Subject: Folding crop-spraying drone, 80 litres

Hello,

We hire out spraying crews to rice and orchard farms, and we need a battery-powered folding drone that carries 80 L (80 kg) of liquid. We expect to take 300 a year.

It travels on a pickup over farm tracks, with shocks of 0.5 g. Folded, it must fit within 1,500 mm long, 1,050 mm wide and 1,050 mm high. One person must be able to unfold it by hand without tools, on field edges that slope by up to 5°. It must not start with an arm unlocked. With its battery but no liquid it should weigh no more than 85 kg.

Each flight should allow six minutes of hover at full load. Our chargers serve 66.6 V packs, and our generators are sized for a hover draw of no more than 22.5 kW. The battery must be changed without tools and weigh less than 25 kg, as one person lifts it all day.

We spray at up to 20 L/min. The pilot must be able to change the droplet size in flight, and to see how much liquid is left. The machine must follow the ground and notice obstacles, and we often work at night.

Expect a rough life: sun, 0 to 40 °C, dust, rain and drifting chemicals, and a rinse every evening. A level landing at 2 g with a full tank must do no damage.

Please send us your proposal, and say plainly where it falls short.

Regards,
Field operations

## Design

**Six minutes with a full tank**

I start with weight, because it sets the rotors. With 80 kg of liquid I estimate 176 kg at take-off, or 1,727 N. Four rotors then carry 432 N each. Eight smaller ones could survive a dead motor, which four cannot, but they would double the motors, controllers and blades to carry and service. I take four, so a failed motor ends the flight. Up to 176 kg then falls, so the flight controller is to stop the other motors, and to fence the machine in over ground cleared of people. I limit it to 10 m/s, and to 10 m above the ground. From there it falls for √(2 × 10 / 9.81) = 1.4 s and travels 14 m; half a second to notice the fault adds 5 m. I double that, as a tumbling machine can be thrown sideways: the fence stands 40 m inside the edge of the cleared ground. To spray a field right to its edge, a crew must therefore clear 40 m beyond it. Can your crews always do that? Until you answer, the choice of four rotors stays open.

Rotor diameter decides the power. At 1,676 mm the disc area is 2.21 m², and the ideal hover power is 432 × √(432 / (2 × 1.225 × 2.21)) = 3.9 kW a rotor, 15.4 kW in all. With 69% overall efficiency that is 22.5 kW, exactly the limit at 15 °C; the thinner air of 40 °C makes it 22.5 × √(1.225 / 1.127) = 23.5 kW. Rotors of 1,400 mm would need 27 kW, so they lose. Six minutes takes up to 2.35 kWh. An 18-cell pack of 66.6 V and 42 Ah holds 2.8 kWh and weighs 19 kg.

Shaft power of about 5 kW at 1,600 rpm is 30 N m. The battery sits behind the tank, where it lifts straight out, so the rear rotors carry about a tenth more, at 33 N m. The direct-drive motor gives 40 N m lasting and 55 peak. The peak allows 432 × 55 / 30 = 800 N, at about 2,200 rpm; unloaded, the motor would reach 40 × 66.6 = 2,660. A gearbox would add oil and wear for torque that I already have.

Each hub teeters on an 8 mm pin, so the two blades share their lift without bending the 20 mm shaft. Rubber buffers stop it, with metal ledges behind them. The blades fold about 10 mm shoulder bolts. Each bolt is drawn up on a steel sleeve, and a wave washer alone sets the friction.

**Arms that pass each other**

The arms are 858 mm from hinge to rotor. Folded straight down from a hinge 678 mm up, one would end in the ground. I fold them level instead, about vertical pins. The hinges on each side are only 590 mm apart, so arms at one height would collide. The front arms therefore fold back at 678 mm, above the rear ones at 588; one 60 mm tube passes 30 mm above the other. Open, the closest rotors stand 1,743 mm apart, and their tips clear by 67 mm.

At 800 N the hinge carries 800 × 0.858, less about 70 N m for the arm's own weight: 620 N m. The socket is 68 mm high in a 68.7 mm slot, so I count on no help from its faces, and the pin takes everything. It is a hardened 16 mm shoulder screw in two lined bronze bushes. If it bears only at the middles of the corner's flanges, 84.3 mm apart, each takes 7.35 kN. That bends the pin by 7.35 kN × 20.5 mm / 402 mm³ = 375 MPa, against a yield of about 650.

The latch holds the arm against swinging. Peak torque gives 55 N m, and the rotor's 4° cant, which provides yaw control, adds 800 × sin 4° × 0.858 = 48 N m. An over-centre lever pulls a wire bail with 1.6 kN, 106 mm from the pin, which is 170 N m. Disc springs keep most of that pull as parts wear, and a nylon catch locks the lever. A plain pull-pin would be simpler, but its play would let the arm rattle. An inductive sensor sees the bail only when the lever is past centre, and an open latch blocks starting.

The arm is a 60 × 56 mm carbon tube. At the socket's mouth it sees 800 × 0.708 = 566 N m, or 111 MPa. The port for the controller's leads is cut in its side, near the neutral axis. On the road, TPU clips hold the folded arms.

**Frame and legs**

The hinge root, both frame forks, the hook and the cable cell all lie in one section, so I extrude the corner in 6061-T6 and mill it. Turned over, the same section serves the opposite hand: one die for all 1,200 corners a year. A casting would save milling, but I want wrought metal round the pin. Each arm's moment splits at 45° into about 440 N m for the side rail and as much for the crossmember. Two 6 mm spring pins in each joint carry it; those in the rail, 46 mm apart, take 9.5 kN each in double shear. Steel ones are rated for 26 kN; the maker must give the figure for these stainless ones before release.

The legs are 30 × 2 mm tube, splayed by 10°. A level 2 g landing puts about 863 N on each foot on average, and 905 N on the rear ones, as the battery sits aft. A front foot takes about 821 N and stands 100 mm outboard of its plate: 82 N m, or 71 MPa in the tube, before the crossbars help. The legs' fore-and-aft lean adds to that, most at the rear, where the foot stands 88 mm outboard and 176 mm aft of the leg's top. If the leg took it all alone, that would be 905 × 0.197 = 178 N m, or 154 MPa, against a yield of about 240. Welding softens the alloy to about 115, and the sleeve welded on at the leg's top would see 77; its fillet is still to be worked out. The slope that the machine must stand on puts the foot so far aft; 22 mm less would save about 11 MPa. How much the skid's arch and the crossbars take off, only a drop test will settle.

**Getting the liquid out evenly**

The tank is rotomoulded in HDPE with 4 mm walls, which suits a closed shape at 300 a year. It hangs on three load cells, which tell the pilot what is left. One pin locates it and the other two let it slide, because HDPE shrinks and grows.

Pressure nozzles need a change of tip for another droplet size. Four spinning discs change it by speed alone. They sit on two forked stalks under the rear arms, and fold with them; a separate boom would need its own hinges. Two self-priming pumps of 12 L/min each stand above the sump, since there is more room behind the tank than under it.

**Power and signals**

Hover draws up to 353 A. Two 70 mm² leads run from the battery's connector to copper busbars. From there a pair of leads for each arm runs inside frame and tube to its controller. Two separately fused 12 V rails each keep the flight controller alive. Radar, laser scanner, camera and lamp cover terrain, obstacles and night work. The nose and the power bay each close on a plate with a sponge gasket.

**Making and servicing three hundred**

Constant sections are extruded and sawn: rails, sockets, motor mounts, forks and leg collars. Most plates and brackets are laser-cut 5052. Hubs, shafts and nozzle housings are turned. Pods, nose, lid and stalks are moulded, so they have draft and even walls; the nose, at 300 a year, is the hardest mould to justify, and is not costed.

The frame is built first, then the landing gear comes from below and the tank from above. Spray plant and electronics follow. Each arm is built up on the bench and hung on its pin, then gets its blades. The bays close only after the arms are plugged in. In service an arm comes off with one pin, its plug and, at the rear, its hose and leads.

**Against the brief**

- 80 L: to be gauged on the first moulding.
- Six minutes and 22.5 kW: to be tested; the power has no margin, and at 40 °C its limit is missed. Would you then fill 5 L less, for 23.5 × (171 / 176)^1.5 = 22.5 kW?
- 85 kg: missed. I estimate 96 kg with the battery. I know no cheap way to lose 11 kg; would you accept that?
- Folded size: met, at about 1,350 × 935 × 935 mm of the 1,500 × 1,050 × 1,050 allowed, with the blades along the arms. Only friction keeps them there, and the rotors have no lock, so they are tied for the road. Two 25 mm webbing straps with cam buckles come in the box. On each side one goes round the blades, both arms and the side rail, at the tank's front corner, where the tank leaves it room. The front blades reach only about 50 mm past it there, so whether it slips or chafes is to be tested.
- Unfolding by hand: no tool is needed, but the forces on levers and clips are to be tested.
- Slope of 5°: not yet shown. The worst order leaves both rear arms out alone. The centre of gravity is then some 600 mm up and 63 mm ahead of where the rear feet touch the ground, so it stands to arctan (63 / 600) = 6.0°. But 5° takes 53 of those 63 mm, and the masses are estimates: the first machine must be weighed on its feet, and they must move aft if it falls short. With the feet 22 mm further forward it would stand only to about 3.9°. Unfolding one side before the other is steadier still, but crews may forget it.
- No start with an open latch: sensors fitted, interlock to be tested.
- Road shocks: to be tested. The clips should let go at 300 N, or 170 when hot or wet, against 125 N.
- 2 g landing: to be drop-tested.
- Battery: met, 66.6 V and 19 kg against 25, released by a hand plunger.
- 20 L/min: the pumps are rated for 24; to be tested with hoses and discs.
- Droplet size, liquid reading, ground following, obstacle sensing, night work, weather, dust, chemicals and the evening rinse: to be tested.

Two margins need watching. Full thrust is 3,200 / 1,727 = 1.85 times the weight, but the rear rotors reach their peak first, at 55 / 33 = 1.67; if each motor came out 2 kg heavier than I have counted, these would be about 1.77 and 1.60. And at a proof load of 1.5 times full thrust, I expect the pin hole's edge in the corner's 7.65 mm flange to reach yield locally. That flange must get thicker, unless a sum shows that the hole keeps its size; the first article gets inspected there too.

The straps are loose kit and aren't drawn in the model below. Besides the sums and tests above, its release waits for two trials:

1. Drive the folded machine over a farm track with its straps on.
2. Program the fence, its limits and the motor stop. Try the stop on the ground with the blades off: when one motor is made to fail, the others must be cut within half a second. Then fly the fence over cleared ground, first with an empty tank, then with 80 L of water.

design.py (build123d, millimetres) builds the pieces and their assembly, and ends with product, the parts list, where each made piece names the folder of its shop programs. Its other words: bodies: what moves as one, the first standing still; joins: how the copies of a body hold; joints: a tree, each at 0 in the pose drawn; stops: copies that meet at the end of a range; cables: drawn only; order: each copy with the way it comes from, and how far; show: about six seconds of the product at work; bends: pressed aside as the other moves; limbs: a latch, tab or flap that bends as part of its piece; carries: the load of its use; yearly: how many are made in a year; spec: the ratings, loads, sizes and flows of such a product; drives: what moves each axis; tools: tool points with their payload; balances: it walks, flies, swims or balances. Part 1 of 7:

FILE: design.py
"""Folding four-rotor crop sprayer, 80 L, with its arms and blades stowed. The nose points to -y."""

from collections import namedtuple
from functools import cache
from math import asin, atan2, cos, degrees, hypot, radians, sin, tan

from build123d import *


X, Y, Z = Vector(1, 0, 0), Vector(0, 1, 0), Vector(0, 0, 1)
SIDES = (1, -1)
UP = (Align.CENTER, Align.CENTER, Align.MIN)
DOWN = (Align.CENTER, Align.CENTER, Align.MAX)
PITCH = {3: 0.5, 4: 0.7, 5: 0.8, 6: 1.0, 8: 1.25, 10: 1.5, 12: 1.75, 16: 1.5}  # M16 is a fine thread
CLEAR = {3: 3.4, 4: 4.5, 5: 5.5, 6: 6.6, 8: 9.0, 10: 11.0, 12: 12.5}

Bore = namedtuple("Bore", "at along d depth tap thread ream", defaults=(0, 0, False))


def drilled(at, along, d, depth):
    return Bore(Vector(at), Vector(along), d, depth)


def reamed(at, along, d, depth):
    return Bore(Vector(at), Vector(along), d, depth, ream=True)


def tapped(at, along, size, thread):
    """A metric thread of that length, drilled two pitches deeper."""
    return Bore(Vector(at), Vector(along), round((size - PITCH[size]) * 10 + 0.01) / 10, thread + 2 * PITCH[size], size, thread)


def polar(r, angle):
    return r * cos(radians(angle)), r * sin(radians(angle))


# Skeleton
HINGE_X = 304
FRONT_HINGE_Y, FRONT_ARM_Z = -335, 678
REAR_HINGE_Y, REAR_ARM_Z = 255, 588
HINGE_OFFSET = 42  # from the hinge pin to the arm's axis
ARM_LENGTH = 858  # from the hinge pin to the rotor's axis
FOLD = 135
CANT = 4  # each rotor leans about its arm, which gives yaw authority

# Corners: origin on the hinge pin, at the height of the arm. A front corner turned over is a rear corner.
CORNER_TOP, CORNER_BOTTOM, CORNER_FACE = 58, -80, -50
CORNER_WALL, CORNER_THIN_WALL = 6, 4  # round the cable cell: the thicker walls lead the arm's moment to the rail
THICK_FIN, THIN_FIN, FORK_PLAY, JOINT_STOCK = 8, 4, 0.1, 0.4  # forks and tubes are extruded with stock, and milled to fit
RAIL_W, RAIL_H, RAIL_WALL, RAIL_WEB = 40, 70, 2, 15
RAIL_X, RAIL_END, RAIL_FIN_END = -87, 55, 120
RAIL_Z = CORNER_BOTTOM + RAIL_H / 2
RAIL_LENGTH = REAR_HINGE_Y - FRONT_HINGE_Y - 2 * RAIL_END
RAIL_SCREW_Y, RAIL_SCREW_Z = (73, 105), 23
RAIL_SCREWS = [(y, s * RAIL_SCREW_Z) for y in RAIL_SCREW_Y for s in (-1, 1)]
CROSS_W, CROSS_H, CROSS_WALL, CROSS_WEB = 50, CORNER_TOP - CORNER_BOTTOM, 2, 34
CROSS_END, CROSS_FIN_END = -128, -176
CROSS_Y, CROSS_Z = CORNER_FACE + THICK_FIN + CROSS_W / 2, (CORNER_TOP + CORNER_BOTTOM) / 2
CROSS_HALF = HINGE_X + CROSS_END
CROSS_SCREW_X, CROSS_SCREW_Z = (-164, -140), 48
PIN_D, RAIL_PIN_Y, CROSS_PIN_X = 6, sum(RAIL_SCREW_Y) / 2, sum(CROSS_SCREW_X) / 2  # two spring pins square each joint and carry its moment
CROSS_WINDOW_X, CROSS_WINDOW = 90, (60, 56, 8)  # cable windows
RIB_W, RIB_WALL = 10, 5.5  # ribs inside the extrusions give their tapped holes a diameter of thread
CAP_SCREWS = [(-112, -41), (-76, -41), (-106, 44), (-66, 42)]
CAP_T, LEG_PLATE_T = 2, 10
FACE_SCREW_X, FACE_SCREW_Z = -121, (-50, -11)  # these hold the nose in front, and the battery cradle behind
ROOT_BASE, ROOT_END, ROOT_WALL, ROOT_FLANGE = -26, 88, 10, 42
ROOT_SLOT, ROOT_SLOT_R = 68.7, 10.5
ROOT_WEB, ROOT_WEB_SPAN = 4, (-14, 55)  # the root's wall keeps its thickness only where the socket bears on it
HINGE_PIN_D, HINGE_THREAD, HINGE_THREAD_L = 16, 12, 18  # ISO 7379 shoulder screw, hardened; it carries the whole moment of the rotor's thrust
HINGE_BUSH_D, HINGE_BUSH_L, HINGE_BUSH_FLANGE = 18, 16, 24  # ISO 3547 flanged bush
HINGE_WASHER = (24, 13, 2.5)  # ISO 7089

# Arm: x along it from the hinge pin, y toward the hinge's side
SOCKET_W, SOCKET_H, SOCKET_FROM, SOCKET_TO = 70, 68, -15, 150
SOCKET_CORE, SOCKET_BORE, SOCKET_BOLT_X = 59.4, 60.2, 120
BUSH_SEAT_D, BUSH_SEAT_DEPTH = HINGE_BUSH_FLANGE + 1, 0.75
TUBE_D, TUBE_BORE, TUBE_FROM = 60, 56, 55
TUBE_PORT_X, TUBE_PORT, EDGING_T = 500, (64, 28, 13), 1.2  # the controller's leads leave the tube here
HOOK_AT, LEVER_AT, BAIL_AT = (70, -56), (120, -54), (160, -45)  # the bail's trunnion lies past the line from hook to lever pin
HOOK_H, LEVER_T, LUG_T, LEVER_PLAY, LEVER_OPEN = 20, 12, 6, 0.5, 70
LEVER_PIN_D, TRUNNION_D, TRUNNION_L, TRUNNION_GROOVE = 6, 10, 46, 8
LEVER_PIN_SEAT = LEVER_PIN_D - 0.03
TRUNNION_PLAY, TRUNNION_GROOVE_Z = 0.03, (LEVER_T / 2 + 0.3, LEVER_T / 2 + 1.35)
BAIL_D, BAIL_HALF, BAIL_R, BAIL_TAIL, BAIL_THREAD = 5, 17, 8, 18, 34
HOOK_SEAT_R, HOOK_RAMP = BAIL_D / 2 + 0.1, 30  # the hook's ramp leads the bail into a round seat, which keeps its leg off the sensor
TRUNNION_FLAT, BAIL_SHIM_T = (2.5, 9), 1  # a flat on each end, so far from the axis and from the middle, and a hardened shim on it seat the springs
BAIL_PAIRS, BAIL_SPRING_H, BAIL_FLOAT, BAIL_GIVE = 4, 6.3, 0.8, 0.7  # nested pairs of disc springs on each leg, drawn as latched; unhooked, they draw the inner nuts to the trunnion
BAIL_REACH = hypot(BAIL_AT[0] - HOOK_AT[0], BAIL_AT[1] - HOOK_AT[1])
BAIL_ANGLE = degrees(atan2(BAIL_AT[1] - HOOK_AT[1], BAIL_AT[0] - HOOK_AT[0]))
CATCH_X, CATCH_W, CATCH_T, CATCH_BARB, CATCH_LIFT = 244, 12, 2, 2, 8  # the safety catch snaps over the shut lever
SENSOR_SPAN, SENSOR_T, SENSOR_SCREWS = (60, 100), 4, (66, 78)  # its far end sees the bail's leg, which comes within 2 only past dead centre
SENSOR_LEAD, LEAD_HOLE_D, LEAD_SLEEVE_L = (6, -14, -56), 5, 8  # under the root, its lead passes square through the wall and through the back
WAY_Z, WAY_D = (-28, 4), 25  # cable ways through the corners
ESC_FROM, ESC_TO, ESC_IN, ESC_OUT, ESC_H = 568, 733, -42, -88, 96
ESC_PLUG, ESC_PLUG_Y = (30, 18, 26), -58  # the arm's leads end in this plug, which passes through port and tube
STRAP_X, STRAP_W, STRAP_T, STRAP_SCREW_Z, STRAP_GAP = (608, 725), 16, 4, 42, 1
HOLDER_Y, HOLDER_T, HOLDER_SCREW_Y, HOLDER_SCREW_Z = -40, 4, 26, 23
CLIP_T, CLIP_JAW, CLIP_LIP, CLIP_NOSE = 25, (24, 18), 9, 24  # the jaw's thickness at its root and over the tube; its lip's height, and how far past the tube's axis it stands
CLIP_FOOT, CLIP_SCREW_X, CLIP_SCREW_Z, FERRULE_D, FERRULE_HEAD = (36, 33), 50, 20, 8, (20, 1.5)

# Motor: heights above the arm's axis
MOUNT_FROM, MOUNT_TO, MOUNT_TOP, MOUNT_FLANGE_T, MOUNT_PAD = -50, 38, 63, 7, 42
MOUNT_SCREWS = [(x, y) for x in (-29, 29) for y in (-47, 47)]
MOUNT_CLAMP_X, MOUNT_CLAMP_Z, MOUNT_LUG, MOUNT_KEY_X, MOUNT_KEY_Z = (-34, 22), -41, 11, -41, 37
MOUNT_BOTTOM, MOUNT_SLIT, MOUNT_RING = -48, 6, 3.5
PLATE_D, PLATE_T, HUB_PILOT = 186, 8, 48
HUB_Z, HUB_H, HUB_D, HUB_FOOT_D, HUB_FOOT_H, HUB_PILOT_H = MOUNT_TOP + PLATE_T, 48, 66, 74, 12, 4
HUB_SCREWS = [polar(29.5, 45 + 90 * k) for k in range(4)]
BEARING_BORE, BEARING_D, BEARING_W, BEARING_RING = 20, 42, 12, 27  # 6004
STATOR_D, STATOR_H, STATOR_Z, STATOR_SLOTS, END_TURNS = 174, 33, 81, 36, (6, 3)
SLOT_MOUTH = (10, 3)  # each slot opens to the air gap: the wire goes in there, and the magnets' flux must pass through the wound teeth
HUB_SEAT_TOP, STATOR_PLAY = 34, 0.05  # the stator is a bonded slip fit that ends below the floating bearing, so nothing closes that bearing's seat
KEY_W, KEY_L, KEY_Z, KEY_DEPTH = 6, 18, 23, 3.5  # DIN 6885 A; it takes the stator's torque and clocks its leads
BELL_D, BELL_WALL, BELL_Z, BELL_TOP, BELL_PILOT, MAGNETS, AIR_GAP = 188, 3.5, 81, 123, 156, 42, 0.6
ROTOR_CAP_D, ROTOR_CAP_TOP, ROTOR_CAP_SKIN, ROTOR_CAP_HUB = 220, 135, 3, (48, 94, 12)
FAN_SLOTS, FAN_SLOT_W, FAN_SECTORS = 48, 7, 6
FAN_RING = (94, 107)  # the vanes are cut away between the bell and the rim
FAN_ANGLES = [360 / FAN_SLOTS * k for k in range(FAN_SLOTS) if k % (FAN_SLOTS // FAN_SECTORS)]
BELL_SCREWS = [polar(85, 360 / FAN_SECTORS * k) for k in range(FAN_SECTORS)]
SHAFT_HEAD_D, SHAFT_HEAD_H = 28, 3
SHAFT_LENGTH = ROTOR_CAP_TOP - (HUB_Z - HUB_PILOT_H) - 0.5
SPACER_LENGTH = HUB_H + HUB_PILOT_H - 2 * BEARING_W
POD_FRONT, POD_REAR, POD_TOP, POD_BOTTOM, POD_WALL, POD_SCREW_X = 78, -45, 58, -54, 2.4, -17
POD_ROWS = [(POD_REAR, 41.4, 45.2, 1.2), (41, 40.4, 44.5, 0.4), (56, 39.9, 40.9, 0.2), (POD_FRONT, 39.5, 40.5, 0)]  # x, half width at the corners, at the waist, draft
POD_VENT = (52, 11, 36)

# Teetering hub and blades
FORK_HALF, FORK_GAP, FORK_LENGTH, FORK_BASE, FORK_H, FORK_EAR = 35, 54.2, 94, 10, 70, 52
FORK_STOCK, FORK_FACED = 0.5, 24  # the ears are extruded thicker, and faced that far down for the bushes
FORK_LEDGE_X, FORK_LEDGE_H = 21, 21  # the clamp meets these ledges at 6 degrees, one after its buffer
FORK_PILOT = SHAFT_HEAD_D + 0.1
FORK_SCREWS = [(x, y) for x in (-15, 15) for y in (-37, 37)]
TEETER_H, TEETER_PIN_D, TEETER_BUSH_D, TEETER = 55, 8, 10, 5
BUFFER_Y, BUFFER_D, BUFFER_H = 37, 14, 12
CLAMP_W, CLAMP_TOP, CLAMP_BOTTOM, CLAMP_WEB, CLAMP_HUMP = 52, 12, -29, 38, 16
CLAMP_POCKET, CLAMP_POCKET_Y, CLAMP_POCKET_Z, CLAMP_RING = (40, 23, 5.5), 22, 7, (21, 42, 1.5)  # pockets beside the pivot, and a ring round each blade's bolt
BLADE_PIVOT, BLADE_Z, BLADE_ROOT_D, BLADE_ROOT_T, BLADE_WASHER_T, BLADE_SLEEVE_D = 66, -8, 50, 24, 1, 14
BLADE_BOLT_D, BLADE_BOLT_L, BLADE_PLAY, BLADE_SPRING_SEAT = 10, 40, 0.2, (29, 0.5)  # the nut draws both cheeks onto the sleeve; a wave washer gives the blade its friction
BLADE_SPRING_H = BLADE_SPRING_SEAT[1] + 0.3  # the room that its waves fill, pressing into their seat
JAW_TOP = BLADE_Z + BLADE_ROOT_T / 2 + BLADE_WASHER_T
JAW_BOTTOM = JAW_TOP - BLADE_ROOT_T - 2 * BLADE_WASHER_T - BLADE_PLAY
BLADE_SLEEVE_L = JAW_TOP - JAW_BOTTOM - BLADE_PLAY / 2
BLADE_ROWS = [(44, 41, 0, 23, 0), (80, 58, 10, 19, 1), (135, 94, 19, 14, 4), (220, 106, 17, 11, 8), (400, 90, 13, 8, 16),
              (600, 68, 10, 6, 25), (730, 53, 8, 4.5, 30), (772, 42, 8, 3, 31)]  # radius from the pivot, chord, pitch, thickness, rise: 66 in rotor
BLADE_INWARD = [(-0.5, 3), (4.5, 8), (-3.5, 0), (-3.5, 0)]  # as stowed: inner and outer blade of each arm
TEETER_TIP = (0, 0, 0, 4)

# Nozzles
STALK_X, STALK_HALF, STALK_WALL, STALK_DRAFT, STALK_RING_W, STALK_RING_T = 695, 17, 2.5, 3, 36, 4
STALK_FILLET = STALK_WALL / 2
STALK_GAP, STALK_BEAD = 1, (22, 25, 0.8)  # a bead runs round each leg above its nozzle: from, to and height
STALK_ROLL = 5  # the same stalk is clamped the same way on both rear arms
NOZZLE_AT, NOZZLE_SPLAY, NOZZLE_BOLT_H = (138, -224), 24, 11
STALK_EAR_Z, STALK_POST_Z, STALK_LEAD_Z, VALVE_SCREWS = 41, -46, -68, [(-13, -150), (13, -150)]
NOZZLE_D, NOZZLE_CAP_H, NOZZLE_CAP_WALL, NOZZLE_BOTTOM, NOZZLE_SPOUT_D, NOZZLE_SPOUT_Z = 50, 26, 2.5, -72, 26, -78
NOZZLE_MOTOR_D, NOZZLE_FLOOR, NOZZLE_SHAFT_D, NOZZLE_INLET_Z, NOZZLE_SCREW_Z = 42, -44, 5, -58, -17
NOZZLE_MOTOR_H, NOZZLE_ROTOR, DISC_VANES, DISC_TEETH = 40, (24, 28), 12, 48
DISC_D, DISC_TOP, DISC_Z, DISC_T = 76, -74, -88.5, 2.5
DISC_SCREWS = [polar(25, 60 + 120 * k) for k in range(3)]

# Landing gear: each frame lies in a leaning plane; its points are (y, height in that plane)
LEG_D, LEG_WALL, LEG_BEND_R, LEG_SPLAY, FOOT_X, FOOT_D = 30, 2, 68, 10, 363, 38
LEG_LINES = [(-424, 9), (533, -30)]  # foot and lean of the front and of the rear leg, which stands far enough aft for a slope of 5 degrees with only the rear arms out
ARCH_H, ARCH_LEAN, FOOT_WRAP = 125, (25, -32), (0, 62)
SLEEVE_D, SLEEVE_WALL, SLEEVE_LENGTH, SLEEVE_BOLTS, LEG_SHORT = 36, 2.9, 100, (48, 82), 12
CROSSBAR_Z, CROSSBAR_D, CROSSBAR_WALL, TUBE_CHAMFER = 260, 30, 1.5, 0.4
COLLAR_D, COLLAR_H, COLLAR_BOLT, COLLAR_EAR_R, TONGUE_T, COLLAR_EAR_T = 38, 34, 32, 14, 12, 4
COLLAR_LUG, COLLAR_CLAMP_Y, COLLAR_LUG_TOP, SLIT = 8, 23.5, 29, 5
BAR_END_D, BAR_END_SHOULDER, BAR_END_FLOOR, BAR_END_LENGTH, BAR_END_SCREW, BAR_END_NOSE = 35, 17, 24, 64, 41, 12
HANGER_FOOT, HANGER_SCREW_Y, HANGER_CLAMP_Z, HANGER_LUG, HANGER_TOP = -24, 25, 24, 8, 31
RADAR_CLAMP_X, RADAR_CLAMP_W, RADAR_Z, RADAR_D, RADAR_CAP_D, RADAR_SPAN, RADAR_PLUG = -73, 32, -80, 102, 112, (-91, -60, 56), 42
LAMP_CLAMP_X, LAMP_CLAMP_W, LAMP_AT, LAMP_FACE, LAMP_PITCH = (70, 138), 12, (115, -42, -56), (104, 50), 18
WHIP_REACH, WHIP_T, WHIP_LENGTH = 62, 3, 106
TIE_W, TIE_T, TIED_D, LEG_TIES, BAR_TIES = 4.8, 1.2, 5, (292, 428), (-148, 109)  # along each front leg from its toe, and along the front crossbar

# Tank. A facet is a point and its outward normal, on the right half.
TANK_WALL, TANK_REAR = 4, 200
TANK_UPPER = [((0, 0, 877), (0, 0, 1)), ((0, -182, 852), (0, -0.12, 1)), ((110, 60, 877), (0.26, 0, 1)), ((258, 0, 800), (1, 0, 0)),
              ((0, -184, 790), (0, -1, 0.03)), ((150, -184, 790), (0.55, -1, 0)), ((258, 205, 800), (1, 1, 0)), ((0, 338, 800), (0, 1, 0)),
              ((0, 222, 877), (0, 0.47, 1)), ((258, 0, 778), (1, 0, -0.85)), ((0, 338, 780), (0, 1, -1.35)), ((0, -184, 735), (0, -1, -0.3)), ((0, 0, 640), (0, 0, -1))]
TANK_LOWER = [((188, 0, 500), (1, 0, 0)), ((0, -196, 365), (0, -1, 0.05)), ((150, -196, 365), (0.8, -1, 0.05)), ((0, TANK_REAR, 500), (0, 1, 0)),
              ((0, 0, 800), (0, 0, 1)), ((188, 0, 362), (1, 0, -0.36)), ((158, 0, 284), (0.88, 0, -1)), ((0, 0, 226), (0, 0, -1)),
              ((0, -196, 296), (0, -1, -0.5)), ((0, -40, 226), (0, 0.36, -1)), ((188, 40, 500), (1, 0.1, 0))]
TANK_PANEL = [((46, 0, 0), (-1, 0, 0)), ((300, 0, 0), (1, 0, 0)), ((0, 0, 390), (0, 0, -1)), ((0, 0, 560), (0, 0, 1)), ((0, -188, 365), (0, 1, -0.05)), ((0, -300, 0), (0, -1, 0))]
TANK_PAD, TANK_PAD_H = [(90, -56, 8), (90, 0, 8), (33, 0, 18), (33, 250, 8)], 3  # the raised T on its front, in heights above that facet's point
TANK_BAND = [((0, 0, 880), (0, 0, 1)), ((0, -182, 855), (0, -0.12, 1)), ((88, 0, 800), (1, 0, 0)), ((0, -181, 790), (0, -1, 0.03)), ((0, 226, 800), (0, 1, 0)), ((0, 0, 780), (0, 0, -1))]  # raised along its top
TANK_GRIP = [((150, 0, 850), (-1, 0, -0.5)), ((330, 0, 0), (1, 0, 0)), ((150, -45, 850), (-0.3, -1, -0.5)), ((150, 55, 850), (-0.3, 1, -0.5)),
             ((150, 0, 845), (-0.16, 0, -1)), ((0, 0, 930), (0, 0, 1))]
OUTLET_Y, OUTLET_Z, OUTLET_BOSS_D, OUTLET_D = -132, 214, 98, 36
LID_AT, LID_TILT, NECK, NECK_TOP, FILLER = (0, 290, 914), 25, (214, 100, 30), -7.5, (164, 54, 14)
LID_T, LID_SKIRT, LID_CLIP_Z, LID_CLIP_T, LID_SEAL, LID_SEAL_H = 3, 24, -36, 0.6, (187, 73, 19), 6
CELL_H, CELL_FOOT, CELL_SCREW_Y, CELL_BOLT_H, SIDE_CELL_Y, FRONT_CELL_Y = 28, 10, 35, 57, 70, -245  # three weighing modules
CELL_SEAT, CELL_FLOAT, CELL_TANG_T, TANK_PIN_D = 23, 7, 6, 10  # the tank is located at the right cell; on the other two pins it shrinks and grows freely
CELL_TANG, TANK_PIN_L = CELL_SEAT + CELL_FLOAT, 2 * CELL_FLOAT + CELL_TANG_T
SADDLE_T, SADDLE_L, SADDLE_IN, SADDLE_SCREW_Y, TANK_LUG_L = 4, 150, -20, 52, 164
CELL_BRACKET_W, CELL_BRACKET_SCREWS = 64, [(x, z) for x in (-18, 18) for z in (-56, 24)]
INSERTS, INSERT_FLANGE = {5: (9, 12), 8: (13, 16)}, 2  # thread: diameter and depth of the blind pockets for the inserts
INSERT_BITE, INSERT_PITCH, INSERT_SHORT = 1, 1.5, 1  # an insert's outer thread is so much wider than its pocket, and its body so much shorter
GUIDE_T, STAY_AT, STAY_D, STAY_LENGTH = 5, (144, 476), 20, 133
SUMP_FLANGE_D, SUMP_FLANGE_T, SUMP_D, SUMP_H, SUMP_BORE, SUMP_PORT_Z, SUMP_THREAD = 76, 6, 50, 44, 30, -19, (36, 1.5, 9)
SUMP_PORT, SUMP_BARB_THREAD, SUMP_BARB_BORE = 16, 10, 9  # M16 x 1.5
SUMP_SPIGOT_H = 5  # it centres the sump and its gasket in the outlet
SUMP_SCREWS = [polar(31, 45 + 90 * k) for k in range(4)]
SUMP_HOLE_D, SUMP_WASHER_T, PUMP_PLATE_HOLE_D, PUMP_PLATE_WASHER_T = 6.5, 1, 8, 2  # wide holes under washers take up the tank's shrinkage and its growth in the sun
SUCTION_BORE, DELIVERY_BORE, NOZZLE_HOSE_BORE = 14, 10, 8  # hoses
PLUG_D, PLUG_H, PLUG_DISC_T, PLUG_WING_T = 62, 22, 7, 10

# Spray plant on the tank's rear wall, as (x, z)
PUMP_PLATE_T, PUMP_PLATE_HALF, PUMP_PLATE_SCREWS = 4, 150, [(s * x, z) for s in SIDES for x, z in ((42, 435), (140, 500))]
PUMP_X, PUMP_Z, PUMP_AXIS, PUMP_FOOT, PUMP_SCREWS = 108, 405, 38, 5, [(-35, 20), (35, 20)]
METER_Z, METER_PORT_X, METER_PORT_Y, METER_SCREWS = 362, 16, 18, [(x, z) for x in (-40, 40) for z in (-40, 40)]
SPRAY_BOARD, SPRAY_BOARD_Z, BOARD_T = (210, 56), 496, 1.6
PUMP_PLATE_WINDOWS = [*((s * 53, SPRAY_BOARD_Z - 7, 94, 56) for s in SIDES), (0, METER_Z, 64, 62), (0, PUMP_Z + 22, 56, 44)]  # middle and size
TRAY_FLOOR, TRAY_POST, TRAY_H, RESIN_TOP, TRAY_EAR_T = 2, 5, 13.5, 12.5, 3
SPRAY_BOARD_PEGS, TRAY_SCREWS = [(x, y) for x in (-100, 0, 100) for y in (-23, 23)], [(x, y) for x in (-113, 113) for y in (-20, 20)]
SPRAY_SOCKETS = {"power": (-18, -20), "data": (18, -20), "meter supply": (11, 21), "meter": (23, 21), "front cell": (-16, 21),
                 **{f"{side} {name}": (s * x, y) for side, s in (("right", 1), ("left", -1))
                    for name, x, y in (("pump", 44, -20), ("nozzle 1", 66, -20), ("nozzle 2", 84, -20), ("valve", 86, 21), ("cell", 64, 21))}}

# Nose
BULKHEAD_T, GASKET_T, GASKET_GAP = 2, 3, 2  # each bay is shut by a plate
NOSE_BACK, NOSE_WALL, NOSE_FRONT = FRONT_HINGE_Y + CORNER_FACE - BULKHEAD_T, 3, -551
NOSE_Y = NOSE_BACK - GASKET_GAP
NOSE_RIM = [(63, 528, 13), (63, 554.5, 2), (140.5, 554.5, 11), (186, 593.5, 6), (227, 605, 11), (227, 692, 11), (191, 702, 6), (145, 739, 11), (63, 739, 2), (63, 766, 13)]
NOSE_CHEEKS = [((0, -385, 738), (0, -0.05, 1)), ((64, -505, 731), (0.12, -0.7, 1)), ((172, -420, 650), (1, -0.14, 0)), ((147, -470, 726), (0.8, -0.12, 1)),
               ((0, -500, 561), (0, -0.05, -1)), ((146, -500, 574), (0.85, -0.12, -1)), ((64, -522, 650), (0.18, -1, 0)), ((64, -512, 564), (0.14, -0.8, -1)),
               ((0, -340, 0), (0, 1, 0))]
NOSE_RIDGE = [((0, -420, 763), (0, -0.07, 1)), ((57, -520, 650), (1, -0.04, 0)), ((0, -546, 650), (0, -1, 0)), ((0, -520, 534), (0, -0.04, -1)), ((0, -330, 0), (0, 1, 0))]
NOSE_PANEL = [((0, NOSE_FRONT, 650), (0, -1, 0)), ((40, NOSE_FRONT, 650), (1, -0.15, 0)), ((0, NOSE_FRONT, 738), (0, -0.15, 1)), ((0, NOSE_FRONT, 551), (0, -0.15, -1)), ((0, -510, 0), (0, 1, 0))]
NOSE_WINGS = [((226, -390, 650), (1, -0.08, 0)), ((200, -416, 650), (0.55, -1, 0)), ((190, -400, 700), (0.28, -0.1, 1)), ((180, -400, 594), (0.28, -0.1, -1)),
              ((0, -440, 0), (0, -1, 0)), ((0, -350, 0), (0, 1, 0)), ((0, -400, 712), (0, -0.1, 1)), ((0, -400, 584), (0, -0.1, -1))]
NOSE_WELL, NOSE_WELL_FLOOR_R, NOSE_FILLET = (10.5, 34), 0.9, NOSE_WALL / 2
DOME_Z, DOME_D, CAMERA_Z, CAMERA_D, CAMERA_BEZEL, NOSE_DIMPLE = 645, 74, 718, 21, (30, 0.8), (28, 728)
ANTENNA_AT, ANTENNA_BASE_H, ANTENNA_SCREW = (RAIL_X, 5), 54, 18
SHELF_T, SHELF_Z, SHELF_HALF, SHELF_FRONT, SHELF_LIP, SHELF_TONGUE = 3, 630, 128, -500, 20, 40
SHELF_WINDOW_X, SHELF_WINDOW = 54, (80, 66, 10)
UPPER_SEAL, LOWER_SEAL = (84, 689, {16: 6, 2: 4, -8: 3, -16: 3}), (67, 578, {4: 5, -4: 3})  # x, z and the cables' sizes by their places along x
SEAL_H, SEAL_END, PORT_GAP, PORT_SQUEEZE = 14, 7, 1.5, 0.75  # sponge sleeves fill the gaps round dome and camera
DOME_SCREWS, CAMERA_SCREWS = [(x, DOME_Z + z) for x in (-24, 24) for z in (5, 28)], [(x, CAMERA_Z) for x in (-12, 12)]
SIGNAL_BOARD, SIGNAL_BOARD_Y, SPACER_H = (220, 92), -438, 8
SIGNAL_BOARD_SCREWS = [(x, y) for x in (-105, 105) for y in (-41, 41)] + [(0, -22)]
SIGNAL_SOCKETS = {name: (x, -37) for name, x in (("left trunk", -88), ("left arm", -72), ("left latch", -60), ("lamp", -42), ("camera", -20), ("scanner", 22), ("radar", 42),
                                                  ("right latch", 60), ("right arm", 72), ("right trunk", 88))}
MODULE_X, MODULE_Y, MODULE, MODULE_FEET, MODULE_FOOT_H = (0, -66, 66), 15, (60, 56), [(-25, -23), (25, 23)], 9

# Power bay and battery. Points on the rear crossmember are (x, depth below its middle).
BUSBAR, BUSBAR_ROWS, BUSBAR_POST_X, BUSBAR_LUG_X, BUSBAR_FEED_X, BUSBAR_POST_H = (116, 22, 4), (-20, 14), 28, 47, 11, 26
LUG_PALM, LUG_RISE, LUG_REACH = 2, 9, 27  # 16 mm2, M6
FEED_PALM, FEED_RISE, FEED_REACH, FEED_BARREL, FEED_D = 4, 11.5, 40, 17, 15  # 70 mm2, M8
GUARD_HALF, GUARD_SPAN, GUARD_H, GUARD_FLOOR, GUARD_SEAT, GUARD_WELL = 37, (-16, 26), 20, 2.8, 6, 10
POWER_BOARD, POWER_BOARD_ROW = (170, 62), 64
POWER_BOARD_SCREWS = [(x, y) for x in (-79, 0, 79) for y in (-22, -4)]
POWER_SOCKETS = {"battery": (-42, -10), "battery data": (0, 10), "spray power": (-24, 8), "spray data": (24, 8),
                 **{f"{side} {name}": (s * x, -23) for side, s in (("right", 1), ("left", -1)) for name, x in (("trunk", 65), ("arm", 51), ("latch", 40))}}
COVER_SCREWS = [(x, z) for x in (-110, 110) for z in (-56, 56)]
COVER_W, COVER_SPAN, COVER_DEPTH, COVER_WALL, COVER_FLOOR = 248, (-69, 102), 56, 2.5, 3
BLOCK_HALF, BLOCK_H, BLOCK_FROM, BLOCK_T, BLOCK_SQUEEZE = 36, 52, 96, 12, 0.6  # a rubber block fills the cover's notch, and grips the leads that leave
BLOCK_LEADS = {"spray power": (6, 31), "spray data": (5, 31), "battery data": (4, 24)}  # size, and height above the plate
BATTERY, BATTERY_Y, BATTERY_Z = (290, 145, 290), 436, 380  # its top stays under the rear blades at their hard stop
CRADLE_T, CRADLE_HALF, CRADLE_BEND, CRADLE_TAB, CRADLE_BACK = 3, 155, 4, 30, 640
CRADLE_FRONT, CRADLE_REAR, CRADLE_TOP = BATTERY_Y - BATTERY[1] / 2, BATTERY_Y + BATTERY[1] / 2 + 8, REAR_ARM_Z - CORNER_BOTTOM + CAP_T
CRADLE_W, CRADLE_EAR, CRADLE_BOLT_X, CRADLE_BOLT_Z = 298, 16, 140, (410, 515, 620)  # floor and back lie on flanges of the sides; the floor is bolted by two ears before the pack
BATTERY_GUIDE, BATTERY_GUIDE_Z, BATTERY_GUIDE_SCREWS, PLUNGER_H = (20, 22, 230), 425, (25, 150), 195
BATTERY_KEY, BATTERY_GUIDE_TAPER = 20, (5, 20)  # both guides stand that far behind the middle, so the pack goes in one way only
CONNECTOR_SCREWS, CONNECTOR_BOSS, CONNECTOR_BLADES, CONNECTOR_PIN_X, CONNECTOR_PIN_D, CONNECTOR_BUSH_D = [(-80, 0), (80, 0)], (136, 24), 16, 62, 7, 12


def root(a, b):
    """A point of the hinge root in the corner's plan: a along the unfolded arm, b toward the pin."""
    turn = radians(90 - FOLD)
    return a * cos(turn) - (b - HINGE_OFFSET) * sin(turn), a * sin(turn) + (b - HINGE_OFFSET) * cos(turn)


ROOT = Plane((*root(0, 0), 0), x_dir=(*polar(1, 90 - FOLD), 0), z_dir=Z)
ROOT_OUT = -SOCKET_W / 2 - ROOT_WALL
ROOT_CELLS = [[(-24, -32, 5), (ROOT_WEB_SPAN[0], ROOT_OUT + ROOT_WEB, 5), (ROOT_WEB_SPAN[1], ROOT_OUT + ROOT_WEB, 5), (66, -30, 4), (11, 25, 8), (-24, 28, 5)],
              [(80, -33, 3), (80, -9, 5), (19, 40, 3), (13, 34, 3)]]  # they core the root, and leave a boss round the pin and a brace from it to the hook
ROOT_START = -CORNER_FACE / sin(radians(FOLD - 90)) - HINGE_OFFSET + ROOT_OUT
ROOT_WALL_FACE = Plane(ROOT.from_local_coords((0, ROOT_OUT, 0)), x_dir=ROOT.x_dir, z_dir=-ROOT.y_dir)
RAIL_OUT, RAIL_IN = RAIL_X + RAIL_W / 2, RAIL_X - RAIL_W / 2
CROSS_IN = CROSS_Y + CROSS_W / 2
RAIL_TOP = FRONT_ARM_Z + RAIL_Z + RAIL_H / 2
MID_Y, MID_Z = (FRONT_HINGE_Y + REAR_HINGE_Y) / 2, (FRONT_ARM_Z + REAR_ARM_Z) / 2
REAR_FACE = REAR_HINGE_Y - CORNER_FACE
LID = Pos(LID_AT) * Rot(-LID_TILT, 0, 0)

# Holes
CORNER_RAIL_HOLES = [drilled((RAIL_OUT + THIN_FIN, y, RAIL_Z + z), -X, CLEAR[6], 8) for y, z in RAIL_SCREWS]
CORNER_CROSS_HOLES = [drilled((x, CROSS_IN + THIN_FIN, CROSS_Z + z), -Y, CLEAR[6], 8) for z in (CROSS_SCREW_Z, -CROSS_SCREW_Z) for x in CROSS_SCREW_X]
CORNER_TOP_HOLES = [tapped((x, y, CORNER_TOP), -Z, 5, 12) for x, y in CAP_SCREWS]
CORNER_BOTTOM_HOLES = [tapped((x, y, CORNER_BOTTOM), Z, 5, 12) for x, y in CAP_SCREWS]
CORNER_FACE_HOLES = [tapped((FACE_SCREW_X, CORNER_FACE, z), Y, 5, 11) for z in FACE_SCREW_Z]
CORNER_SENSOR_HOLES = [tapped(ROOT_WALL_FACE.from_local_coords((a, -BAIL_HALF, 0)), ROOT.y_dir, 3, 6) for a in SENSOR_SCREWS]
CORNER_LEAD_HOLES = [drilled(ROOT.from_local_coords((SENSOR_LEAD[0], ROOT_OUT, SENSOR_LEAD[2])), ROOT.y_dir, LEAD_HOLE_D, ROOT_WEB + 3),
                     drilled(ROOT.from_local_coords((ROOT_BASE, *SENSOR_LEAD[1:])), -ROOT.x_dir, LEAD_HOLE_D, CORNER_WALL + 3)]
CORNER_ROOT_WAY = drilled(ROOT.from_local_coords((ROOT_BASE, 0, 0)), -ROOT.x_dir, WAY_D, 10)
CORNER_PIN_HOLES = [*(drilled((RAIL_OUT + THIN_FIN, RAIL_PIN_Y, RAIL_Z + s * RAIL_SCREW_Z), -X, PIN_D, RAIL_W + THIN_FIN + THICK_FIN + 3) for s in SIDES),
                    *(drilled((CROSS_PIN_X, CROSS_IN + THIN_FIN, CROSS_Z + s * CROSS_SCREW_Z), -Y, PIN_D, CROSS_W + THIN_FIN + THICK_FIN + 3) for s in SIDES)]
CORNER_JIG_HOLES = [*CORNER_RAIL_HOLES, *CORNER_CROSS_HOLES, *CORNER_FACE_HOLES, *CORNER_SENSOR_HOLES, *CORNER_PIN_HOLES,
                    *(tapped((RAIL_IN - THICK_FIN, y, RAIL_Z + z), X, 6, 11) for y, z in RAIL_SCREWS),
                    *(tapped((h.at.X, CORNER_FACE, h.at.Z), Y, 6, 11) for h in CORNER_CROSS_HOLES),
                    drilled((RAIL_X, RAIL_END, RAIL_Z), -Y, WAY_D, 10),
                    *(drilled((CROSS_END, CROSS_Y, z), X, WAY_D, 10) for z in WAY_Z),
                    CORNER_ROOT_WAY, *CORNER_LEAD_HOLES]
RAIL_HOLDER_HOLES = [tapped((s * (RAIL_W - FORK_PLAY) / 2, HOLDER_Y - MID_Y + HOLDER_SCREW_Y, z), -s * X, 5, 7.5) for s in SIDES for z in (-HOLDER_SCREW_Z, HOLDER_SCREW_Z)]
RAIL_HOLES = [*RAIL_HOLDER_HOLES, *(tapped((0, SIDE_CELL_Y - MID_Y + s * CELL_SCREW_Y, RAIL_H / 2), -Z, 5, 7.5) for s in SIDES),
              *(drilled((RAIL_W / 2, s * (RAIL_LENGTH / 2 + RAIL_END - y), z), -X, CLEAR[6], RAIL_W + 3) for s in SIDES for y, z in RAIL_SCREWS),
              *(drilled((RAIL_W / 2, s * (RAIL_LENGTH / 2 + RAIL_END - RAIL_PIN_Y), e * RAIL_SCREW_Z), -X, PIN_D, RAIL_W + 3) for s in SIDES for e in SIDES)]
CROSS_FACE = (CROSS_W - FORK_PLAY) / 2
CROSS_OUTER_HOLES = [*(tapped((x, -CROSS_FACE, z), Y, 4, 7.5) for x, z in COVER_SCREWS),
                     *(tapped((s * BUSBAR_POST_X, -CROSS_FACE, z), Y, 5, 7.5) for s in SIDES for z in BUSBAR_ROWS),
                     *(tapped((x, -CROSS_FACE, POWER_BOARD_ROW + y), Y, 3, 7) for x, y in POWER_BOARD_SCREWS),
                     *(drilled((s * (HINGE_X + h.at.X), -CROSS_FACE, h.at.Z - CROSS_Z), Y, h.d, CROSS_W + 3) for s in SIDES for h in CORNER_CROSS_HOLES + CORNER_PIN_HOLES[2:])]
CROSS_INNER_HOLES = [tapped((x, CROSS_FACE, z), -Y, 5, 7.5) for x, z in CELL_BRACKET_SCREWS]
CELL_REACH = FRONT_CELL_Y - (FRONT_HINGE_Y + CROSS_Y + CROSS_FACE)
CELL_SHELF = RAIL_TOP - FRONT_ARM_Z - CROSS_Z
CELL_BRACKET_HOLES = [*(drilled((x, 5, z), -Y, CLEAR[5], 8) for x, z in CELL_BRACKET_SCREWS), *(tapped((0, CELL_REACH + s * CELL_SCREW_Y, CELL_SHELF), -Z, 5, 9) for s in SIDES)]
MOUNT_CLAMP_HOLES = [drilled((x, MOUNT_LUG, MOUNT_CLAMP_Z), -Y, CLEAR[6], MOUNT_LUG - 1) for x in MOUNT_CLAMP_X]
MOUNT_FLANGE_HOLES = [drilled((x, y, MOUNT_TOP), -Z, CLEAR[6], MOUNT_FLANGE_T + 3) for x, y in MOUNT_SCREWS]
MOUNT_POD_HOLES = [tapped((POD_SCREW_X, s * MOUNT_PAD, 0), -s * Y, 4, 8) for s in SIDES]
MOUNT_KEY_HOLE = tapped((MOUNT_KEY_X, 0, MOUNT_KEY_Z), -Z, 5, 10)
MOUNT_HOLES = [*MOUNT_CLAMP_HOLES, *MOUNT_FLANGE_HOLES, *MOUNT_POD_HOLES, MOUNT_KEY_HOLE, *(tapped((x, -MOUNT_LUG, MOUNT_CLAMP_Z), Y, 6, 12.5) for x in MOUNT_CLAMP_X)]
STRAP_HOLES = [drilled((0, STRAP_GAP + STRAP_T, s * STRAP_SCREW_Z), -Y, CLEAR[5], STRAP_T + 3) for s in SIDES]
ESC_HOLES = [tapped((x, 0, s * STRAP_SCREW_Z), -Y, 5, 10) for x in STRAP_X for s in SIDES]
ESC_PLUG_HOLES = [tapped((ESC_FROM, ESC_PLUG_Y + s * 6.2, 0), X, 3, 7) for s in SIDES]
PLATE_HOLES = [*(tapped((x, y, 0), Z, 6, PLATE_T + 3) for x, y in MOUNT_SCREWS), *(drilled((x, y, 0), Z, CLEAR[5], PLATE_T + 3) for x, y in HUB_SCREWS)]
HUB_HOLES = [tapped((x, y, 0), Z, 5, 12) for x, y in HUB_SCREWS]
ROTOR_CAP_HOLES = [*(tapped((x, y, 0), -Z, 6, 17) for x, y in FORK_SCREWS), *(drilled((x, y, 0), -Z, CLEAR[4], 15) for x, y in BELL_SCREWS)]
BELL_HOLES = [tapped((x, y, 0), -Z, 4, 5) for x, y in BELL_SCREWS]
FORK_HOLES = [*(drilled((x, y, FORK_BASE), -Z, CLEAR[6], FORK_BASE + 3) for x, y in FORK_SCREWS), *(tapped((0, s * BUFFER_Y, FORK_BASE), -Z, 5, FORK_BASE + 2) for s in SIDES),
              reamed((FORK_HALF, 0, TEETER_H), -X, TEETER_PIN_D, 2 * FORK_HALF + 4)]
CLAMP_BLADE_HOLES = [reamed((0, s * BLADE_PIVOT, CLAMP_TOP), -Z, BLADE_BOLT_D, CLAMP_TOP - CLAMP_BOTTOM + 5) for s in SIDES]
CLAMP_HOLES = [*CLAMP_BLADE_HOLES, reamed((CLAMP_W / 2, 0, 0), -X, TEETER_BUSH_D, CLAMP_W + 4)]
LEVER_TRUNNION = (BAIL_AT[0] - LEVER_AT[0], BAIL_AT[1] - LEVER_AT[1])
LEVER_HOLES = [reamed((0, 0, LEVER_T / 2), -Z, LEVER_PIN_D + 0.05, LEVER_T + 4), reamed((*LEVER_TRUNNION, LEVER_T / 2), -Z, TRUNNION_D, LEVER_T + 5)]
TRUNNION_HOLES = [drilled((TRUNNION_FLAT[0], 0, s * BAIL_HALF), -X, CLEAR[BAIL_D], TRUNNION_D) for s in SIDES]
COLLAR_HOLE = drilled((COLLAR_BOLT, -TONGUE_T / 2 - 0.1 - COLLAR_EAR_T, 0), Y, CLEAR[6], TONGUE_T + 2 * COLLAR_EAR_T + 3)
COLLAR_CLAMP_HOLES = [drilled((-COLLAR_LUG, COLLAR_CLAMP_Y, 0), X, CLEAR[5], COLLAR_LUG + 1), tapped((COLLAR_LUG, COLLAR_CLAMP_Y, 0), -X, 5, COLLAR_LUG)]
BAR_END_HOLES = [drilled((0, -TONGUE_T / 2, 0), Y, CLEAR[6], TONGUE_T + 3), drilled((0, -BAR_END_D / 2, BAR_END_SCREW), Y, CLEAR[5], BAR_END_D + 3)]
COLLAR_RISE = (CROSSBAR_Z - FOOT_D / 2) / cos(radians(LEG_SPLAY))
CROSSBAR_PIVOT = FOOT_X - COLLAR_RISE * sin(radians(LEG_SPLAY)) - COLLAR_BOLT * cos(radians(LEG_SPLAY))
CROSSBAR_HALF = round(CROSSBAR_PIVOT - BAR_END_FLOOR - 1)
CROSSBAR_HOLES = [drilled((s * (CROSSBAR_PIVOT - BAR_END_SCREW), -CROSSBAR_D / 2, 0), Y, CLEAR[5], CROSSBAR_D + 3) for s in SIDES]
SLEEVE_HOLES = [drilled((-SLEEVE_D / 2, 0, -z), X, CLEAR[5], SLEEVE_D + 3) for z in SLEEVE_BOLTS]
NOZZLE_CAP_HOLES = [*(drilled((0, s * 28, NOZZLE_SCREW_Z), -s * Y, CLEAR[3], 6) for s in SIDES), drilled((0, -15, NOZZLE_BOLT_H), Y, CLEAR[4], 33)]
NOZZLE_INLET = tapped((NOZZLE_D / 2, 0, NOZZLE_INLET_Z), -X, 10, 10)
NOZZLE_HOLES = [NOZZLE_INLET, drilled((NOZZLE_D / 2, 0, NOZZLE_INLET_Z), -X, 6, 18), drilled((9, 0, NOZZLE_SPOUT_Z), Z, 4.5, 20),
                *(drilled((0, s * NOZZLE_D / 2, NOZZLE_SCREW_Z), -s * Y, CLEAR[3], 7) for s in SIDES)]
NOZZLE_MOTOR_HOLES = [tapped((0, s * NOZZLE_MOTOR_D / 2, NOZZLE_SCREW_Z), -s * Y, 3, 6) for s in SIDES]
POD_HOLES = [drilled((POD_SCREW_X, s * 45, 0), -s * Y, CLEAR[4], 6) for s in SIDES]
ANTENNA_BASE_HOLES = [tapped((s * ANTENNA_SCREW, 0, 0), Z, 4, 10) for s in SIDES]

SUMP_PORTS = [tapped((s * SUMP_D / 2, 0, SUMP_PORT_Z), -s * X, SUMP_PORT, 16) for s in SIDES]
SUMP_HOLES = [*SUMP_PORTS, *(drilled((x, y, 0), -Z, SUMP_HOLE_D, SUMP_FLANGE_T + 3) for x, y in SUMP_SCREWS)]
STAY_HOLE = tapped((0, 0, 0), Z, 5, 14)
BATTERY_GUIDE_HOLES = [*(tapped((0, 0, z), -X, 5, 15) for z in BATTERY_GUIDE_SCREWS), tapped((0, 0, PLUNGER_H), -X, 12, BATTERY_GUIDE[0] + 4)]
TANK_LUG_X, TANK_PIN_Z = HINGE_X + RAIL_X + CELL_SEAT - SADDLE_T - INSERT_FLANGE, RAIL_TOP + CELL_BOLT_H
TANK_CELL_HOLES = [*(drilled((s * TANK_LUG_X, SIDE_CELL_Y, TANK_PIN_Z), -s * X, *INSERTS[8]) for s in SIDES), drilled((CELL_SEAT - INSERT_FLANGE, FRONT_CELL_Y, TANK_PIN_Z), -X, *INSERTS[8])]
TANK_SADDLE_HOLES = [drilled((s * TANK_LUG_X, SIDE_CELL_Y + e * SADDLE_SCREW_Y, TANK_PIN_Z), -s * X, *INSERTS[5]) for s in SIDES for e in SIDES]
TANK_PLATE_HOLES = [drilled((x, TANK_REAR, z), -Y, *INSERTS[5]) for x, z in PUMP_PLATE_SCREWS]
TANK_SUMP_HOLES = [drilled((x, OUTLET_Y + y, OUTLET_Z), Z, *INSERTS[5]) for x, y in SUMP_SCREWS]
TANK_CLIP_HOLES = [drilled((LID * Pos(s * NECK[0] / 2, 0, LID_CLIP_Z)).position, -s * X, *INSERTS[5]) for s in SIDES]
TANK_INSERT_HOLES = [*TANK_SADDLE_HOLES, *TANK_PLATE_HOLES, *TANK_SUMP_HOLES, *TANK_CLIP_HOLES]
TANK_OUTLET = drilled((0, OUTLET_Y, OUTLET_Z), Z, OUTLET_D, 8)
PUMP_PLATE_HOLES = [*(tapped((s * PUMP_X + x, 0, PUMP_Z + z), Y, 4, 6) for s in SIDES for x, z in PUMP_SCREWS), *(tapped((x, 0, METER_Z + z), Y, 4, 6) for x, z in METER_SCREWS),
                    *(tapped((x, 0, SPRAY_BOARD_Z + z), Y, 4, 6) for x, z in TRAY_SCREWS)]
SHELF_HOLES = [tapped((x, SIGNAL_BOARD_Y + y, SHELF_Z), -Z, 3, 5) for x, y in SIGNAL_BOARD_SCREWS]
CRADLE_HOLES = [drilled((x, BATTERY_Y + y, BATTERY_Z), -Z, CLEAR[5], 5) for x, y in CONNECTOR_SCREWS]
CRADLE_BOLT_HOLES = [*(drilled((s * CRADLE_BOLT_X, CRADLE_FRONT - CRADLE_EAR / 2, BATTERY_Z), -Z, CLEAR[5], 8) for s in SIDES),
                     *(drilled((s * CRADLE_BOLT_X, CRADLE_REAR, z), Y, CLEAR[5], 8) for s in SIDES for z in CRADLE_BOLT_Z)]
HOLDER_HOLES = [drilled((CLIP_SCREW_X, 0, s * CLIP_SCREW_Z), Y, CLEAR[5], 5) for s in SIDES]
ARM_CLIP_HOLES = [drilled((CLIP_SCREW_X, 0, s * CLIP_SCREW_Z), -Y, FERRULE_D, CLIP_T + 5) for s in SIDES]
DOME_HOLES = [tapped((x, 0, z - DOME_Z), -Y, 4, 8) for x, z in DOME_SCREWS]
CAMERA_HOLES = [tapped((x, 0, z - CAMERA_Z), -Y, 4, 8) for x, z in CAMERA_SCREWS]
MODULE_HOLES = [tapped((x, y, 0), Z, 3, 8) for x, y in MODULE_FEET]
RADAR_HOLES = [tapped((RADAR_CLAMP_X, s * HANGER_SCREW_Y, HANGER_FOOT - RADAR_Z), -Z, 4, 8) for s in SIDES]
LAMP_HOLES = [tapped((x - LAMP_AT[0], s * HANGER_SCREW_Y - LAMP_AT[1], HANGER_FOOT - LAMP_AT[2]), -Z, 4, 8) for x in LAMP_CLAMP_X for s in SIDES]
VALVE_HOLES = [tapped((x, 0, z), Y, 4, 8) for x, z in VALVE_SCREWS]


def hanger_clamp_holes(width):
    return [drilled((x, -HANGER_LUG, HANGER_CLAMP_Z), Y, CLEAR[4], HANGER_LUG - 1) for x in ((-7, 7) if width > 20 else (0,))]


def hanger_holes(width):
    clamp = hanger_clamp_holes(width)
    return [*clamp, *(tapped((h.at.X, HANGER_LUG, h.at.Z), -Y, 4, 8.5) for h in clamp), *(drilled((0, s * HANGER_SCREW_Y, HANGER_FOOT), Z, CLEAR[4], 7) for s in SIDES)]


def sided(holes, side):
    """The same holes on a mirrored piece."""
    return [h._replace(at=Vector(side * h.at.X, h.at.Y, h.at.Z), along=Vector(side * h.along.X, h.along.Y, h.along.Z)) for h in holes]


# Modelling helpers
def cut_holes(holes):
    """Cuts the holes in the part that is being built."""
    tools = []
    for h in holes:
        mouth = Plane(h.at - h.along, z_dir=h.along)
        tools.append(Solid.make_cylinder(h.d / 2, h.depth + 1, mouth))
        if h.tap:
            tools[-1] += Solid.make_cylinder(h.tap / 2, h.thread + 1, mouth)
    add(tools, mode=Mode.SUBTRACT)


def outline(*corners):
    """A polygon; a third number rounds that corner."""
    with BuildSketch() as shape:
        Polygon(*[c[:2] for c in corners], align=None)
        for c in corners:
            if len(c) > 2:
                fillet(shape.vertices().sort_by_distance((c[0], c[1], 0))[0], c[2])
    return shape.sketch


def symmetric(*corners):
    """The corners on the right, followed by their mirror images."""
    return [*corners, *[(-c[0], *c[1:]) for c in reversed(corners) if c[0]]]


def oblong(w, h, r):
    return outline(*symmetric((w / 2, -h / 2, r), (w / 2, h / 2, r)))


def prism(sketch, plane, start, end, mode=Mode.ADD, taper=0):
    """Extrudes a sketch between two offsets of a plane."""
    way = 1 if end > start else -1
    extrude(plane.offset(start) * sketch, abs(end - start), dir=plane.z_dir * way, taper=taper, mode=mode)


def turned(profile, mode=Mode.ADD):
    """Revolves a profile of (radius, z) about z."""
    revolve(Plane.XZ * outline(*profile), Axis.Z, mode=mode)


def rod(at, along, d, length, mode=Mode.ADD):
    with Locations(Plane(at, z_dir=along)):
        Cylinder(d / 2, length, align=UP, mode=mode)


def brick(xs, ys, zs, mode=Mode.ADD):
    with Locations((sum(xs) / 2, sum(ys) / 2, sum(zs) / 2)):
        Box(abs(xs[1] - xs[0]), abs(ys[1] - ys[0]), abs(zs[1] - zs[0]), mode=mode)


def faceted(facets, radius, inset=0, sides=SIDES):
    """A convex body bounded by the facets, with all edges rounded; inset gives the inside of its wall."""
    with BuildPart() as body:
        Box(2400, 2400, 2400)
        for (x, y, z), (u, v, w) in facets:
            for s in sides if u else (1,):
                split(bisect_by=Plane((s * x, y, z), z_dir=(s * u, v, w)).offset(-radius), keep=Keep.BOTTOM)
        offset(amount=radius - inset, kind=Kind.ARC)
    return body.part


def strip(points, t, r):
    """The section of a bent strip: points along its middle, r inside each bend."""
    with BuildSketch() as section:
        with BuildLine():
            FilletPolyline(*points, radius=r + t / 2)
        trace(line_width=t)
    return section.sketch
